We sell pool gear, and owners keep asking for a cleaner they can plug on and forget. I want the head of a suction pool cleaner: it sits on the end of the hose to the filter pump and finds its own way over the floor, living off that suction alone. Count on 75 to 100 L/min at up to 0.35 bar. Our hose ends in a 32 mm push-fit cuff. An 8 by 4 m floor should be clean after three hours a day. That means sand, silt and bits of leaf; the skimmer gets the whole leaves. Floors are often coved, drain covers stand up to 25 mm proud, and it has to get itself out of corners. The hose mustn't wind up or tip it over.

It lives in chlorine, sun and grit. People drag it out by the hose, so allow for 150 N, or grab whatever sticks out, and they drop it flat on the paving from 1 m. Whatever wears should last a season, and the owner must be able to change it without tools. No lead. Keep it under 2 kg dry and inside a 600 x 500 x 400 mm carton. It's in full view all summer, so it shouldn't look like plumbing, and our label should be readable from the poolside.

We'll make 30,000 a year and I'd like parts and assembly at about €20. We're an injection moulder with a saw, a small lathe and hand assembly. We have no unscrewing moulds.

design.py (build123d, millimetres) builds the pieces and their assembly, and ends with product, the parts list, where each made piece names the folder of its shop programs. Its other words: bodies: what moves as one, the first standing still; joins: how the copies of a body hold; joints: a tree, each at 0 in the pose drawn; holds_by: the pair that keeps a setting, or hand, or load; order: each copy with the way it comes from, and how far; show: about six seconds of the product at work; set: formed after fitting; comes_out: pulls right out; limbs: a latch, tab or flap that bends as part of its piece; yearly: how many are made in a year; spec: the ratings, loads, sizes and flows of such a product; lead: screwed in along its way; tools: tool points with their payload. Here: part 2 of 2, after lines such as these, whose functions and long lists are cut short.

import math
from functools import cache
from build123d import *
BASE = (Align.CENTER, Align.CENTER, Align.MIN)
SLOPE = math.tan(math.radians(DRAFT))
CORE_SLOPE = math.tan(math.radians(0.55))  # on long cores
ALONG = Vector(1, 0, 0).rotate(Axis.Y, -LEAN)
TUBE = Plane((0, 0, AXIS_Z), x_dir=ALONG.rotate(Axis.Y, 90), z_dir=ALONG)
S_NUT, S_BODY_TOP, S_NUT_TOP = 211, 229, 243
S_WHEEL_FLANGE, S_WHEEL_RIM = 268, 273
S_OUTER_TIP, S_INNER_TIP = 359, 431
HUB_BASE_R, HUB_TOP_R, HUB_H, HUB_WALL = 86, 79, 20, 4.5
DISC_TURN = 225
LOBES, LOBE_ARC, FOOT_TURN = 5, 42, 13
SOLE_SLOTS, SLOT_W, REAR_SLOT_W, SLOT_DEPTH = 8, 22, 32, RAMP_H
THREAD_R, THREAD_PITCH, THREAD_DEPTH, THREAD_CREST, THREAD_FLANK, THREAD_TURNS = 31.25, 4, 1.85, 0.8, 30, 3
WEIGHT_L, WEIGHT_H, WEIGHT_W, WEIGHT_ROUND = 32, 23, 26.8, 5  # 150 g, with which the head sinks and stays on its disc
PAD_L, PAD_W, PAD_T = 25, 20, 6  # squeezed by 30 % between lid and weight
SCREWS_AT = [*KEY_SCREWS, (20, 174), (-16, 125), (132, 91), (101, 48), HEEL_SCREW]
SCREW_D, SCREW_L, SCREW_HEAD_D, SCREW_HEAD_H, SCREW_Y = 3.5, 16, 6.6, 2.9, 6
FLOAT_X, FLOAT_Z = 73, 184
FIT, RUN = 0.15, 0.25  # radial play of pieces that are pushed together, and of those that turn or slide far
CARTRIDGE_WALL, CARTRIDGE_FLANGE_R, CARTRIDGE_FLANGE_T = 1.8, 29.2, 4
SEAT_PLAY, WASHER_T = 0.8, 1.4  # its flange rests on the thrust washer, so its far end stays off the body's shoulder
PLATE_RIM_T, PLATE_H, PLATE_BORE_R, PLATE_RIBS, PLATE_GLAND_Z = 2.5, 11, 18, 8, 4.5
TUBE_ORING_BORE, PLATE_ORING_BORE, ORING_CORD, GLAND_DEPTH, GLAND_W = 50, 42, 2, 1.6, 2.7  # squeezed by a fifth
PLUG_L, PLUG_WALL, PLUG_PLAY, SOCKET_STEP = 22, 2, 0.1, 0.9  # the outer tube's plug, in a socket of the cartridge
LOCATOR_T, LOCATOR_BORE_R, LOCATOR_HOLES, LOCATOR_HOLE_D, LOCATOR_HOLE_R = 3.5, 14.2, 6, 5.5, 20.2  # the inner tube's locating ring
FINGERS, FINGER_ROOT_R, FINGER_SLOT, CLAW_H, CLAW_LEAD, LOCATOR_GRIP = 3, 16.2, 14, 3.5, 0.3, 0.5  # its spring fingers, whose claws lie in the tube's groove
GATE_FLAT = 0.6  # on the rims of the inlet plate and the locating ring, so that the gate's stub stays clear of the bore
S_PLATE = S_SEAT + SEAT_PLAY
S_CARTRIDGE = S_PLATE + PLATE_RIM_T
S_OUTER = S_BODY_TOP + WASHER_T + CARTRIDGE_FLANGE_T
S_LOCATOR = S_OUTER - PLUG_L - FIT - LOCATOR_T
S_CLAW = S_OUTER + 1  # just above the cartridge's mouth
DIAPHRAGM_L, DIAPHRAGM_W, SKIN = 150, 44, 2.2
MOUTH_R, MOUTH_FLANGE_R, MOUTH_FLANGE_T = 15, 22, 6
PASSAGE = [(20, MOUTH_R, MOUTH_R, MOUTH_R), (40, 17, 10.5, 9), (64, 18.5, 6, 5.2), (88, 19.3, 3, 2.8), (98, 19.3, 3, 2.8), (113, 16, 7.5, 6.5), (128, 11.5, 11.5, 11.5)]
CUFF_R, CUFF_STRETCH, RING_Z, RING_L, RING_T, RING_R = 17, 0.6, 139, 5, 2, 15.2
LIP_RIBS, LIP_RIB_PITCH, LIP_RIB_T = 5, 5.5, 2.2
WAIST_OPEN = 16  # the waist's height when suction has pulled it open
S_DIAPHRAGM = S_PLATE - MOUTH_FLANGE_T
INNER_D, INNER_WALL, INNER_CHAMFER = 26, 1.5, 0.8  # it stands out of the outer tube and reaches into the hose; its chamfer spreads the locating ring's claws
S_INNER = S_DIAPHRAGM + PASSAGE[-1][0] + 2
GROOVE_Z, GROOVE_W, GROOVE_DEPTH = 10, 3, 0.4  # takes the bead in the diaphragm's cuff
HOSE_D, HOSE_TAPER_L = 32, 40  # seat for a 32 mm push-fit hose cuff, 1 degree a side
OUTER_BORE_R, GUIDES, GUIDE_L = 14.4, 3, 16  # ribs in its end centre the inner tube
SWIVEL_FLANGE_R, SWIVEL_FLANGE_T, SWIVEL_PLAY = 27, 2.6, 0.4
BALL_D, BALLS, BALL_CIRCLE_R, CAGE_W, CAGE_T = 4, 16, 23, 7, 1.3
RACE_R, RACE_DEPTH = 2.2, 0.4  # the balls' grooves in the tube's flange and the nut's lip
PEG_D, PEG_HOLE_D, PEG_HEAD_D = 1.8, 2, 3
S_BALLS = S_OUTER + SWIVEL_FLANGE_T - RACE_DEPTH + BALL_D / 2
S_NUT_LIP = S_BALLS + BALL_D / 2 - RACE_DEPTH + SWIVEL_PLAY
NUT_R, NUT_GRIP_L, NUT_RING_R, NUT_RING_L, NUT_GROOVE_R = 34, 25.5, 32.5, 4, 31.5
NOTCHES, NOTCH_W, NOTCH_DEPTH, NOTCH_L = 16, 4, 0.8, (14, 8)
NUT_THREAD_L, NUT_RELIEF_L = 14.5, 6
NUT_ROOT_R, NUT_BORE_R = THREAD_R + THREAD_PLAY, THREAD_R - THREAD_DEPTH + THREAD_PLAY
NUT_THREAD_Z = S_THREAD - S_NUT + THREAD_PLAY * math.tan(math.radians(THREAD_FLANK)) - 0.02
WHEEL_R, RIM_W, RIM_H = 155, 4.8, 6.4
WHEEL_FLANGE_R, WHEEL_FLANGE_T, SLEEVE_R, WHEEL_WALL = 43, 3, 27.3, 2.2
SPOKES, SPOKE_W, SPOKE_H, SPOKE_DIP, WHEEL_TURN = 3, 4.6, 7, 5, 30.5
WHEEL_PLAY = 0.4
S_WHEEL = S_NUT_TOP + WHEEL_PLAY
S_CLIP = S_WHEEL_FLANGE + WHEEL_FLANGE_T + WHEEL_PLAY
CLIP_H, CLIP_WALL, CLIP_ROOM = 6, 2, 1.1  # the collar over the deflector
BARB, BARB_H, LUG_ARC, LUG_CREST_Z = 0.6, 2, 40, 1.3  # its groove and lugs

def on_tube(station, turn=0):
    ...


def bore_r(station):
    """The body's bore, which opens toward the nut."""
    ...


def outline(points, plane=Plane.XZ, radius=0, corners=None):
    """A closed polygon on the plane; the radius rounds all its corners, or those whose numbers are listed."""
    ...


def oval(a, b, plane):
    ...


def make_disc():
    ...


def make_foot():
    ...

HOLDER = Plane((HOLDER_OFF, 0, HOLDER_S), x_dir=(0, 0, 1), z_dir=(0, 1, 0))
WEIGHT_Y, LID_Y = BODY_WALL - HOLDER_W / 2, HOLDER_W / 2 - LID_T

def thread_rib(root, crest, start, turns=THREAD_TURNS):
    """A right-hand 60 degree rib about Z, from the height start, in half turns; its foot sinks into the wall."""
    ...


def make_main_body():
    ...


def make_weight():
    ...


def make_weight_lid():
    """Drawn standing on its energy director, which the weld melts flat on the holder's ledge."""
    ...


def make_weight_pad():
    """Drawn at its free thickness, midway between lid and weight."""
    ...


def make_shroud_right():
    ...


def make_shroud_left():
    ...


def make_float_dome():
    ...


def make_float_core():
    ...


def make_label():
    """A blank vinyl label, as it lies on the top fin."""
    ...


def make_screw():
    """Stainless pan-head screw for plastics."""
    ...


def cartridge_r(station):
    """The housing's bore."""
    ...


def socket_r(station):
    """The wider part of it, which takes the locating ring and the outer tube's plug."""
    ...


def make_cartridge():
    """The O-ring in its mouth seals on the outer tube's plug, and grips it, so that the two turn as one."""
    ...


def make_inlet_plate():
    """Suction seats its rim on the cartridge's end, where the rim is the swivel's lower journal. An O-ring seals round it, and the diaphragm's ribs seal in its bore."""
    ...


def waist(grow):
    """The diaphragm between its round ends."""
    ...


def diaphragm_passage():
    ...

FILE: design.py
@cache
def diaphragm_skin():
    inlet, outlet, narrow = PASSAGE[0][0], PASSAGE[-1][0], PASSAGE[4][0]
    neck, bead = PLATE_BORE_R - 0.4, MOUTH_FLANGE_T + PLATE_H
    seals = [p for z in (MOUTH_FLANGE_T + 1.5 + 3 * k for k in range(3)) for p in ((neck, z), (neck + 0.9, z + 0.7), (neck + 0.9, z + 1.2), (neck, z + 1.9))]
    with BuildPart() as skin:
        add(waist(SKIN))
        # Inlet: flange, three sealing ribs and a bead behind the plate
        revolve(outline([(0, 0), (MOUTH_FLANGE_R - 1, 0), (MOUTH_FLANGE_R, 1), (MOUTH_FLANGE_R, MOUTH_FLANGE_T), (neck, MOUTH_FLANGE_T), *seals, (neck, bead),
                         (neck + 1.6, bead), (neck + 1.6, bead + 1), (neck + 0.2, inlet + 0.5), (0, inlet + 0.5)]))
        # Outlet cuff, grooved for the retaining ring
        revolve(outline([(0, outlet - 1), (CUFF_R - 2.2, outlet - 1), (CUFF_R - 1, outlet + 4), (CUFF_R - 1, RING_Z - 3), (CUFF_R, RING_Z - 2), (CUFF_R, RING_Z), (RING_R + 0.1, RING_Z), (RING_R + 0.1, RING_Z + RING_L),
                         (RING_R + 0.7, RING_Z + RING_L), (RING_R + 0.7, RING_Z + RING_L + 1.5), (RING_R - 0.4, DIAPHRAGM_L), (0, DIAPHRAGM_L)]))
        # Seam ribs along both folds
        wide = DIAPHRAGM_W / 2
        side = [(MOUTH_R, 26), (wide, 52), (wide, narrow + 10), (CUFF_R - 4, outlet + 2)]
        extrude(outline(side + [(-x, z) for x, z in reversed(side)]), 1.4, both=True)
        # Ribs that stiffen the short taper
        for k in range(LIP_RIBS):
            x = (k - LIP_RIBS // 2) * LIP_RIB_PITCH
            high = math.sqrt((CUFF_R - 2.5) ** 2 - x * x)
            rib = [(4, narrow + 0.5), (0.7 * high, narrow + 5), (high, outlet - 8), (high - 0.5, outlet)]
            extrude(outline(rib + [(-y, z) for y, z in reversed(rib)], Plane.YZ.offset(x)), LIP_RIB_T / 2, both=True)
    return skin.part


def make_diaphragm():
    with BuildPart() as diaphragm:
        add(diaphragm_skin())
        add(diaphragm_passage(), mode=Mode.SUBTRACT)
    return diaphragm.part


def make_retaining_ring():
    with BuildPart() as ring:
        revolve(outline([(RING_R + 0.5, 0), (RING_R + RING_T, 0), (RING_R + RING_T - 0.1, RING_L), (RING_R + 0.1, RING_L), (RING_R, 0.6)]))
    return ring.part


def inner_grooves():
    """Start, width and depth of the groove for the diaphragm's bead, and of that for the locating ring."""
    return [(GROOVE_Z, GROOVE_W, GROOVE_DEPTH), (S_CLAW - FIT - S_INNER, CLAW_H + 2 * FIT, LOCATOR_GRIP)]


def make_inner_tube():
    outer, inner, length = INNER_D / 2, INNER_D / 2 - INNER_WALL, S_INNER_TIP - S_INNER
    grooves = [p for z, wide, deep in inner_grooves() for p in ((outer, z), (outer - deep, z), (outer - deep, z + wide), (outer, z + wide))]
    with BuildPart() as tube:
        revolve(outline([(inner, 0), (outer - INNER_CHAMFER, 0), (outer, INNER_CHAMFER), *grooves, (outer, length - INNER_CHAMFER), (outer - INNER_CHAMFER, length), (inner, length)]))
    return tube.part


def o_ring(bore):
    with BuildPart() as ring:
        Torus((bore + ORING_CORD) / 2, ORING_CORD / 2)
    return ring.part


def make_tube_o_ring():
    return o_ring(TUBE_ORING_BORE)


def make_plate_o_ring():
    return o_ring(PLATE_ORING_BORE)


def locator_bore():
    """(radius, height) along the locating ring's bore: the claws' crest, the neck under them, and the mouth."""
    claw = S_CLAW - S_LOCATOR
    return [(INNER_D / 2 - LOCATOR_GRIP, claw + CLAW_LEAD), (INNER_D / 2 + FIT, claw), (LOCATOR_BORE_R, 0)]


def make_locating_ring():
    """Shut in between the socket's step and the plug, it stops the inner tube both ways; suction passes through its holes and slots.
    Its claws snap into the tube's groove above the cartridge's mouth, and the outer tube's bore locks them there. With the outer tube off, a push on the inner tube frees them."""
    (crest, _), (_, claw), _ = bore = locator_bore()
    rim, lock = socket_r(S_LOCATOR) - PLUG_PLAY, outer_bore_r(S_CLAW) - PLUG_PLAY
    ramp_foot, tip = claw + CLAW_H - LOCATOR_GRIP, claw + CLAW_H + 1
    with BuildPart() as ring:
        # Ring and collar; the claw has a steep face below, and a 45 degree ramp above
        revolve(outline([(rim, 0), (rim - 0.05, LOCATOR_T), (FINGER_ROOT_R, LOCATOR_T), (lock, claw), (lock - 0.04, tip - 1.5), (lock - 0.6, tip),
                         (crest + tip - ramp_foot, tip), (crest + 0.03, ramp_foot), *bore], radius=1, corners=(2,)))
        split(bisect_by=Plane.YZ.offset(rim - GATE_FLAT), keep=Keep.BOTTOM)
        # Slots part the collar into fingers
        root, top = FINGER_SLOT / 2, FINGER_SLOT / 2 + (tip + 1 - LOCATOR_T) * SLOPE
        for k in range(FINGERS):
            way = Plane.YZ.rotated((0, 0, 360 * k / FINGERS))
            extrude(outline([(-root, LOCATOR_T), (root, LOCATOR_T), (top, tip + 1), (-top, tip + 1)], way, 1.5, corners=(0, 1)), rim, dir=way.z_dir, mode=Mode.SUBTRACT)
        with PolarLocations(LOCATOR_HOLE_R, LOCATOR_HOLES, 180 / LOCATOR_HOLES):
            Cone(LOCATOR_HOLE_D / 2, LOCATOR_HOLE_D / 2 + 0.06, LOCATOR_T, align=BASE, mode=Mode.SUBTRACT)
    return ring.part


# ---------------------------------------------------------------- swivel, nut and deflector

def make_thrust_washer():
    """The cartridge's flange rests on it between beats. The pull of the hose and of each beat goes the other way, through the balls into the nut."""
    with BuildPart() as washer:
        Cylinder(CARTRIDGE_FLANGE_R, WASHER_T, align=BASE)
        Hole(bore_r(S_BODY_TOP))
    return washer.part


def race(height):
    """The groove that the balls run in, round a circle at that height."""
    with BuildPart() as groove:
        with Locations((0, 0, height)):
            Torus(BALL_CIRCLE_R, RACE_R)
    return groove.part


def outer_r(station):
    """The outer tube below the hose's seat."""
    return HOSE_D / 2 + HOSE_TAPER_L * SLOPE + (S_OUTER_TIP - HOSE_TAPER_L - station) * CORE_SLOPE


def outer_bore_r(station):
    """Its bore, which opens toward the flange."""
    return OUTER_BORE_R + (S_OUTER_TIP - station) * CORE_SLOPE


def make_outer_tube():
    length, groove = S_OUTER_TIP - S_OUTER, S_CLIP - S_OUTER
    mouth, seat = outer_bore_r(S_OUTER), outer_r(S_CLIP)
    root, end = socket_r(S_OUTER) - PLUG_PLAY, socket_r(S_OUTER - PLUG_L + 1) - PLUG_PLAY
    with BuildPart() as tube:
        # Plug, flange, groove for the deflector's collar, and the hose's seat
        revolve(outline([(mouth, 0), (root - PLUG_WALL - 0.4, 0), (end - PLUG_WALL + 0.05, -PLUG_L), (end - 0.4, -PLUG_L), (end, 1 - PLUG_L), (root, 0), (SWIVEL_FLANGE_R, 0), (SWIVEL_FLANGE_R, SWIVEL_FLANGE_T),
                         (outer_r(S_OUTER + SWIVEL_FLANGE_T), SWIVEL_FLANGE_T), (seat, groove - 0.4), (seat - BARB, groove), (seat - BARB, groove + BARB_H), (seat, groove + BARB_H),
                         (outer_r(S_OUTER_TIP - HOSE_TAPER_L), length - HOSE_TAPER_L), (HOSE_D / 2, length - 0.8), (HOSE_D / 2 - 0.6, length), (OUTER_BORE_R, length)], radius=1, corners=(0, 1, 8)))
        add(race(SWIVEL_FLANGE_T - RACE_DEPTH + RACE_R), mode=Mode.SUBTRACT)
        # Ribs round the inner tube
        tip, wall = INNER_D / 2 + FIT, OUTER_BORE_R + 0.6
        for k in range(GUIDES):
            way = Plane.XZ.rotated((0, 0, 360 * k / GUIDES + 60))
            extrude(outline([(wall, length - GUIDE_L), (wall, length - 0.01), (tip, length - 0.01), (tip + 0.15, length - GUIDE_L / 2)], way), 0.6, both=True)
    return tube.part


def make_wheel_collar():
    """Its two lugs snap into the outer tube's groove and keep the deflector on. Squeezed between them, it goes oval and comes off."""
    seat, top = outer_r(S_CLIP), BARB_H - 0.1
    bore, lug = seat + CLIP_ROOM, seat - BARB + 0.05
    with BuildPart() as collar:
        revolve(outline([(bore + 0.05, 0), (bore + CLIP_WALL, 0), (bore + CLIP_WALL - 0.2, CLIP_H), (bore + 0.1, CLIP_H), (bore, LUG_CREST_Z)], radius=1, corners=(2,)))
        for turn in (90, 270):
            revolve(outline([(bore + 0.5, 0.1), (bore + 0.5, top), (lug, top), (lug, LUG_CREST_Z), (bore, 0.1)], Plane.XZ.rotated((0, 0, turn - LUG_ARC / 2))), revolution_arc=LUG_ARC)
    return collar.part


def cage_peg(staked):
    """As moulded it is plain; its tip is then melted down into the other ring's countersink."""
    r, neck, head = PEG_D / 2, PEG_HOLE_D / 2, PEG_HEAD_D / 2
    sink = head - neck
    plain = CAGE_T - sink + sink * (neck * neck + neck * head + head * head) / (3 * r * r)
    tip = [(r, sink - CAGE_T), (neck, sink - CAGE_T), (head, -CAGE_T), (0, -CAGE_T)] if staked else [(r, -plain), (0, -plain)]
    with BuildPart() as peg:
        revolve(outline([(0, 0), (r, 0), *tip]))
    return peg.part


def make_cage_ring(staked=True):
    """Half of the ball cage. Turned over, a second one takes its pegs."""
    pitch, peg = 360 / BALLS, cage_peg(staked)
    with BuildPart() as ring:
        Cylinder(BALL_CIRCLE_R + CAGE_W / 2, CAGE_T, align=BASE)
        Hole(BALL_CIRCLE_R - CAGE_W / 2)
        with PolarLocations(BALL_CIRCLE_R, BALLS):
            Cone(BALL_D / 2 + 0.25, BALL_D / 2 - 0.2, CAGE_T, align=BASE, mode=Mode.SUBTRACT)
        with Locations((0, 0, CAGE_T)), PolarLocations(BALL_CIRCLE_R, BALLS // 4, -pitch / 2):
            CounterSinkHole(PEG_HOLE_D / 2, PEG_HEAD_D / 2, counter_sink_angle=90)
        with PolarLocations(BALL_CIRCLE_R, BALLS // 4, pitch / 2):
            add(peg)
    return ring.part


def make_ball():
    with BuildPart() as ball:
        Sphere(BALL_D / 2)
    return ball.part


def make_nut(threaded=True):
    """It is screwed tight against the body's stop, and so leaves the swivel its end play."""
    length, lip = S_NUT_TOP - S_NUT, S_NUT_LIP - S_NUT
    grip_r, ring, hole = NUT_R - NUT_GRIP_L * SLOPE, length - NUT_RING_L, outer_r(S_NUT_LIP) + WHEEL_PLAY
    with BuildPart() as nut:
        revolve(outline([(NUT_BORE_R + 1.2, 0), (NUT_R, 0), (grip_r, NUT_GRIP_L), (NUT_GROOVE_R, NUT_GRIP_L + 0.05), (NUT_GROOVE_R, ring - 0.3), (NUT_RING_R, ring), (NUT_RING_R - 0.1, length),
                         (hole + 0.05, length), (hole, lip + 0.4), (hole + 0.4, lip), (NUT_BORE_R + 0.15 - lip * CORE_SLOPE, lip), (NUT_BORE_R + 0.15, 1)], radius=1.2, corners=(6, 10)))
        add(race(lip + RACE_DEPTH - RACE_R), mode=Mode.SUBTRACT)
        # The thread runs out into a relief, and bears on the lower flank of the body's. It is cut, not moulded on an unscrewing core
        if threaded:
            with Locations((0, 0, NUT_THREAD_L)):
                Cylinder(NUT_ROOT_R + 0.1, NUT_RELIEF_L, align=BASE, mode=Mode.SUBTRACT)
            add(thread_rib(NUT_BORE_R, NUT_ROOT_R, NUT_THREAD_Z - 2 * THREAD_PITCH, THREAD_TURNS + 2.5), mode=Mode.SUBTRACT)
        # Grip notches, long and short in turn
        for k in range(NOTCHES):
            floor = Plane((NUT_R - NOTCH_DEPTH, 0, 0), x_dir=(0, 1, 0), z_dir=(1, 0, SLOPE))
            low, half = NUT_GRIP_L - NOTCH_L[k % 2], NOTCH_W / 2
            notch = outline([(0.3 - half, low), (half - 0.3, low), (half + 0.3, length), (-half - 0.3, length)], floor, 1.5, corners=(0, 1))
            extrude(Rot(0, 0, 360 * k / NOTCHES) * notch, 3, mode=Mode.SUBTRACT)
    return nut.part


def spoke_line():
    """(radius, height) at the root, the dip and the rim."""
    root = S_WHEEL_FLANGE - S_WHEEL + 2
    return [(WHEEL_FLANGE_R - 5, root), (0.56 * WHEEL_R, root - SPOKE_DIP), (WHEEL_R, S_WHEEL_RIM - S_WHEEL)]


def make_deflector():
    flange = S_WHEEL_FLANGE - S_WHEEL
    top, mouth, bore = flange + WHEEL_FLANGE_T, outer_r(S_WHEEL) + WHEEL_PLAY, outer_r(S_CLIP) + WHEEL_PLAY
    bush = bore + WHEEL_WALL
    with BuildPart() as spoke:
        with BuildLine(Plane.XZ) as path:
            ThreePointArc(*spoke_line())
        sweep(oval(SPOKE_W / 2, SPOKE_H / 2, Plane(path.line @ 0, x_dir=(0, 1, 0), z_dir=path.line % 0)), path.line)
    with BuildPart() as wheel:
        # Hub: bearing bush, skirt and flange
        revolve(outline([(mouth + 0.5, 0), (bush, 0), (bush + 0.4, flange), (SLEEVE_R - WHEEL_WALL - 0.2, flange), (SLEEVE_R - WHEEL_WALL + 0.2, 0.5), (SLEEVE_R, 0.5), (SLEEVE_R + 0.5, flange),
                         (WHEEL_FLANGE_R, flange), (WHEEL_FLANGE_R, top), (bore, top), (mouth, 1)], radius=1.3, corners=(2, 3, 6, 7, 8)))
        with PolarLocations(0, SPOKES):
            add(spoke.part)
        revolve(oval(RIM_W / 2, RIM_H / 2, Plane((WHEEL_R, 0, S_WHEEL_RIM - S_WHEEL), x_dir=(1, 0, 0), z_dir=(0, -1, 0))))
    return wheel.part


if __name__ == "__main__":
    screw, ball, cage_ring = make_screw(), make_ball(), make_cage_ring()
    assembly = Compound(children=[
        Rot(0, 0, DISC_TURN) * make_disc(),  # Disc-1
        Rot(0, 0, FOOT_TURN) * make_foot(),  # Foot-1
        on_tube(0) * make_main_body(),  # Main body-1
        on_tube(0) * HOLDER.offset(WEIGHT_Y).location * make_weight(),  # Weight-1
        on_tube(0) * HOLDER.offset((WEIGHT_Y + WEIGHT_W + LID_Y) / 2).location * make_weight_pad(),  # Weight pad-1
        on_tube(0) * HOLDER.offset(LID_Y).location * make_weight_lid(),  # Weight lid-1
        Location() * make_shroud_right(),  # Shroud right-1
        Location() * make_shroud_left(),  # Shroud left-1
        *[Location((x, SCREW_Y, z), (-90, 0, 0)) * screw for x, z in SCREWS_AT],  # Screw
        Pos(FLOAT_X, 0, FLOAT_Z) * make_float_dome(),  # Float dome-1
        Pos(FLOAT_X, 0, FLOAT_Z) * make_float_core(),  # Float core-1
        Location() * make_label(),  # Label-1
        on_tube(S_CARTRIDGE) * make_cartridge(),  # Cartridge-1
        on_tube(S_PLATE) * make_inlet_plate(),  # Inlet plate-1
        on_tube(S_PLATE + PLATE_GLAND_Z + GLAND_W / 2) * make_plate_o_ring(),  # Plate O-ring-1
        on_tube(S_DIAPHRAGM, 90) * make_diaphragm(),  # Diaphragm-1
        on_tube(S_DIAPHRAGM + RING_Z) * make_retaining_ring(),  # Retaining ring-1
        on_tube(S_INNER) * make_inner_tube(),  # Inner tube-1
        on_tube(S_LOCATOR) * make_locating_ring(),  # Locating ring-1
        on_tube(S_OUTER - GLAND_W / 2) * make_tube_o_ring(),  # Tube O-ring-1
        on_tube(S_BODY_TOP) * make_thrust_washer(),  # Thrust washer-1
        on_tube(S_OUTER) * make_outer_tube(),  # Outer tube-1
        on_tube(S_BALLS) * Rot(180, 0, 0) * cage_ring,  # Cage ring-1
        on_tube(S_BALLS) * cage_ring,  # Cage ring-2
        *[on_tube(S_BALLS, 360 * k / BALLS) * Pos(BALL_CIRCLE_R, 0, 0) * ball for k in range(BALLS)],  # Ball
        on_tube(S_NUT) * make_nut(),  # Nut-1
        on_tube(S_WHEEL, WHEEL_TURN) * make_deflector(),  # Deflector-1
        on_tube(S_CLIP) * make_wheel_collar(),  # Wheel collar-1
    ])


def at(station):
    return list(on_tube(station).position)


def lip(name, side, row):
    """One face of a taper of the diaphragm, from that row to the middle of the waist, which it opens and shuts."""
    (root, wide, high, _), (start, _, gap, _), end = PASSAGE[row], PASSAGE[3], PASSAGE[4][0]
    middle, flank = (start + end) / 2, wide - SKIN
    ys, zs = sorted((side * gap / 4, side * MOUTH_FLANGE_R)), sorted((root, middle))
    hinge = on_tube(S_DIAPHRAGM, 90) * Pos(0, side * high, root)
    angles = [round(math.degrees(math.asin(lift / abs(middle - root))), 1) for lift in (0.2 - gap, WAIST_OPEN / 2 - gap)]
    # The whole waist bulges from flat to oval
    return {"name": name, "of": "Diaphragm-1", "box": [[-flank, ys[0], zs[0]], [flank, ys[1], zs[1]]], "at": list(hinge.position), "axis": [0, -side * math.copysign(1, middle - root), 0], "range": angles}


LIPS = [lip("upper inlet lip", 1, 1), lip("lower inlet lip", -1, 1), lip("upper outlet lip", 1, -2), lip("lower outlet lip", -1, -2)]
UP = list(ALONG)
BALL_NAMES = [f"Ball-{k + 1}" for k in range(BALLS)]
SCREW_NAMES = [f"Screw-{k + 1}" for k in range(len(SCREWS_AT))]
SHUT, OPEN = ({flap["name"]: flap["range"][end] for flap in LIPS} for end in (0, 1))
BEATS = [(15, 20, 30), (35, 50, 70), (55, 90, 120), (70, 130, 180), (55, 170, 240), (30, 210, 300), (5, 250, 360), (-25, 290, 420), (-45, 320, 480), (-30, 340, 540), (-12, 350, 570), (0, 360, 600)]
BLACK, GREY_BLUE, WHITE = "#141416 plastic", "#6683a8 plastic", "white plastic"
product = {
    "name": "Suction pool cleaner head",
    "yearly": 30000,
    # All resins are stabilised against sun and pool chlorine; the TPU is a polyether grade of 80 Shore A.
    "pieces": {
        "Disc": {"folder": "disc", "material": "TPU", "finish": "#1c2a66 plastic"},
        "Foot": {"folder": "foot", "material": "TPU", "finish": BLACK},
        "Main body": {"folder": "main_body", "material": "ASA", "finish": BLACK},
        "Weight": {"folder": "weight", "material": "stainless steel 304", "finish": "stainless steel"},
        "Weight pad": {"bought": f"self-adhesive closed-cell EPDM sponge strip {PAD_W} x {PAD_T}, {PAD_L} long", "material": "foam", "finish": "black foam", "grams": 0.4},
        "Weight lid": {"folder": "weight_lid", "material": "ASA", "finish": BLACK},
        "Shroud right": {"folder": "shroud_right", "material": "ASA", "finish": GREY_BLUE},
        "Shroud left": {"folder": "shroud_left", "material": "ASA", "finish": GREY_BLUE},
        "Screw": {"bought": "TAPPING 3.5x16", "material": "stainless steel 316", "finish": "stainless steel"},
        "Float dome": {"folder": "float_dome", "material": "ASA", "finish": "#0a55e0 plastic"},
        "Float core": {"folder": "float_core", "material": "foam", "finish": "white foam"},
        "Label": {"bought": "self-adhesive vinyl label, die-cut, 39 x 57", "material": "PVC", "finish": WHITE, "grams": 0.4},
        "Cartridge": {"folder": "cartridge", "material": "PP", "finish": WHITE},
        "Inlet plate": {"folder": "inlet_plate", "material": "acetal (POM)", "finish": WHITE},
        "Diaphragm": {"folder": "diaphragm", "material": "TPE", "finish": "#d8e060 plastic"},
        "Retaining ring": {"folder": "retaining_ring", "material": "acetal (POM)", "finish": WHITE},
        "Inner tube": {"folder": "inner_tube", "material": "PP", "finish": BLACK},
        "Plate O-ring": {"bought": f"ORING {PLATE_ORING_BORE}x{ORING_CORD}", "material": "rubber EPDM"},
        "Tube O-ring": {"bought": f"ORING {TUBE_ORING_BORE}x{ORING_CORD}", "material": "rubber EPDM"},
        "Locating ring": {"folder": "locating_ring", "material": "acetal (POM)", "finish": WHITE},
        "Thrust washer": {"folder": "thrust_washer", "material": "acetal (POM)", "finish": WHITE},
        "Outer tube": {"folder": "outer_tube", "material": "PP", "finish": BLACK},
        "Cage ring": {"folder": "cage_ring", "material": "PP", "finish": WHITE, "set": True},
        "Ball": {"bought": "acetal ball 4 mm", "material": "acetal (POM)", "finish": WHITE, "grams": 0.05},
        "Nut": {"folder": "nut", "material": "acetal (POM)", "finish": BLACK},
        "Deflector": {"folder": "deflector", "material": "PP", "finish": BLACK},
        "Wheel collar": {"folder": "wheel_collar", "material": "acetal (POM)", "finish": BLACK},
    },
    "bodies": {
        "disc": ["Disc-1"],
        "head": ["Main body-1", "Foot-1", "Weight-1", "Weight pad-1", "Weight lid-1", "Shroud right-1", "Shroud left-1", *SCREW_NAMES, "Float dome-1", "Float core-1", "Label-1", "Thrust washer-1"],
        "nut": ["Nut-1"],
        "hose tube": ["Outer tube-1", "Wheel collar-1", "Cartridge-1", "Inlet plate-1", "Diaphragm-1", "Retaining ring-1", "Inner tube-1", "Locating ring-1", "Plate O-ring-1", "Tube O-ring-1"],
        "ball cage": ["Cage ring-1", "Cage ring-2", *BALL_NAMES],
        "wheel": ["Deflector-1"],
    },
    "joins": [
        ["Foot-1", "Main body-1", "snap"],
        ["Weight lid-1", "Main body-1", "weld"],  # ultrasonic
        ["Weight pad-1", "Weight lid-1", "glue"],
        ["Label-1", "Shroud right-1", "glue"],
        ["Label-1", "Shroud left-1", "glue"],
        ["Diaphragm-1", "Inlet plate-1", "snap"],
        ["Inner tube-1", "Diaphragm-1", "snap"],
        ["Locating ring-1", "Inner tube-1", "snap"],
        ["Cage ring-1", "Cage ring-2", "stake"],
        ["Wheel collar-1", "Outer tube-1", "snap"],
    ],
    # All axes are passive: the filter pump's suction is the only supply, and the diaphragm the only drive.
    "joints": [
        {"name": "turn on disc", "type": "hinge", "on": "disc", "moves": "head", "at": [0, 0, HUB_H], "axis": [0, 0, 1]},
        # Undone by hand, the nut comes off with the wheel, both tubes and the cartridge.
        {"name": "service nut", "type": "screw", "on": "head", "moves": "nut", "at": at(S_NUT), "axis": UP, "pitch": THREAD_PITCH, "range": [0, 360 * (THREAD_TURNS + 1)],
         "comes_out": True, "holds_by": ["Nut-1", "Main body-1"]},
        {"name": "hose swivel", "type": "hinge", "on": "nut", "moves": "hose tube", "at": at(S_OUTER), "axis": UP},
        {"name": "cage", "type": "hinge", "on": "hose tube", "moves": "ball cage", "at": at(S_BALLS), "axis": UP},
        {"name": "deflector", "type": "hinge", "on": "hose tube", "moves": "wheel", "at": at(S_WHEEL_FLANGE), "axis": UP},
    ],
    "limbs": LIPS,
    "order": [
        {"put": ["Main body-1"]},
        {"put": ["Weight-1"], "from": [0, 1, 0], "travel": 60},
        {"group": "lid", "steps": [{"put": ["Weight lid-1"]}, {"put": ["Weight pad-1"], "from": [0, -1, 0], "travel": 10}]},
        {"put": ["@lid"], "from": [0, 1, 0], "travel": 20},
        {"put": ["Shroud right-1"], "from": [0, -1, 0], "travel": 80},
        {"group": "float", "steps": [{"put": ["Float dome-1"]}, {"put": ["Float core-1"], "from": [0, 0, -1], "travel": 40}]},
        {"put": ["@float"], "from": [0, 1, 0], "travel": 70},
        {"put": ["Shroud left-1"], "from": [0, 1, 0], "travel": 80},
        {"put": SCREW_NAMES, "from": [0, 1, 0], "travel": 90},
        {"put": ["Label-1"], "from": [-0.45, 0, 0.89], "travel": 30},
        # Foot and disc are soft, and are worked on round their rims by hand
        {"put": ["Foot-1"], "from": [0, 0, -1], "travel": 30},
        {"put": ["Disc-1"], "from": [0, 0, -1], "travel": 40},
        {"group": "cartridge", "steps": [
            {"put": ["Diaphragm-1"]},
            {"put": ["Inner tube-1"], "from": UP, "travel": 30},
            {"put": ["Retaining ring-1"], "from": UP, "travel": 270},
            {"put": ["Inlet plate-1"], "from": UP, "travel": 400},  # the seam ribs fold as it passes
            {"put": ["Plate O-ring-1"], "from": UP, "travel": 400},
            {"put": ["Cartridge-1"], "from": UP, "travel": 400},
            {"put": ["Locating ring-1"], "from": UP, "travel": 240},
            {"put": ["Tube O-ring-1"], "from": UP, "travel": 220},
            {"put": ["Outer tube-1"], "from": UP, "travel": 230},
        ]},
        {"put": ["Thrust washer-1"], "from": UP, "travel": 20},
        {"put": ["@cartridge"], "from": UP, "travel": 200},
        {"group": "thrust bearing", "steps": [
            {"put": ["Cage ring-1"]},
            {"put": BALL_NAMES, "from": UP, "travel": 10},
            {"put": ["Cage ring-2"], "from": UP, "travel": 10},
        ]},
        {"put": ["@thrust bearing"], "from": UP, "travel": 210},
        {"put": ["Nut-1"], "path": [list(ALONG * 5 * THREAD_PITCH), list(ALONG * 210)], "lead": THREAD_PITCH, "at": at(S_NUT)},
        {"put": ["Deflector-1"], "from": UP, "travel": 200},
        {"put": ["Wheel collar-1"], "from": UP, "travel": 180},
    ],
    "show": [step for turn, swivel, wheel in BEATS for step in (
        {"move": {**OPEN, "deflector": wheel - 15}, "seconds": 0.25},
        {"move": {**SHUT, "turn on disc": turn, "hose swivel": swivel, "cage": -swivel / 2, "deflector": wheel}, "seconds": 0.25})],
    # The mouth. Dirt goes on to the pool's filter, so nothing is carried.
    "tools": [{"on": "Foot-1", "at": [0, 0, 0], "payload_kg": 0}],
    "spec": {
        "grams": 1700,
        "flows": [
            # 75 to 100 L/min at up to 0.35 bar of suction: under the disc, through the sole's slots, throat, waist and inner tube to the hose.
            # The shut waist stops the column of water, but is no tight valve.
            {"of": "water", "bar": 0.35, "in": [0, 0, SLOT_DEPTH], "out": at(S_INNER_TIP - 3), "open": OPEN, "bore": 5},
            # The hose's suction reaches the chamber round the waist between the two tubes.
            {"of": "water", "bar": 0.35, "in": list((on_tube(S_LOCATOR - 10) * Pos((INNER_D / 2 + cartridge_r(S_LOCATOR)) / 2, 0, 0)).position),
             "out": list((on_tube(S_OUTER_TIP - 3) * Pos((INNER_D / 2 + OUTER_BORE_R) / 2, 0, 0)).position)},
        ],
        "loads": [
            {"on": "Outer tube-1", "newtons": 150, "way": UP, "at": at(S_OUTER_TIP - HOSE_TAPER_L / 2)},  # the hose's cuff is pulled off
            {"on": "Inner tube-1", "newtons": 150, "way": UP, "at": at(S_INNER_TIP - 20)},  # or the head is tugged by the inner tube
            {"on": "Main body-1", "newtons": 400, "way": [0, 0, -1], "at": list(TUBE.from_local_coords(HOLDER.origin))},  # the weight's jolt when the head drops on its foot
        ],
    },
}
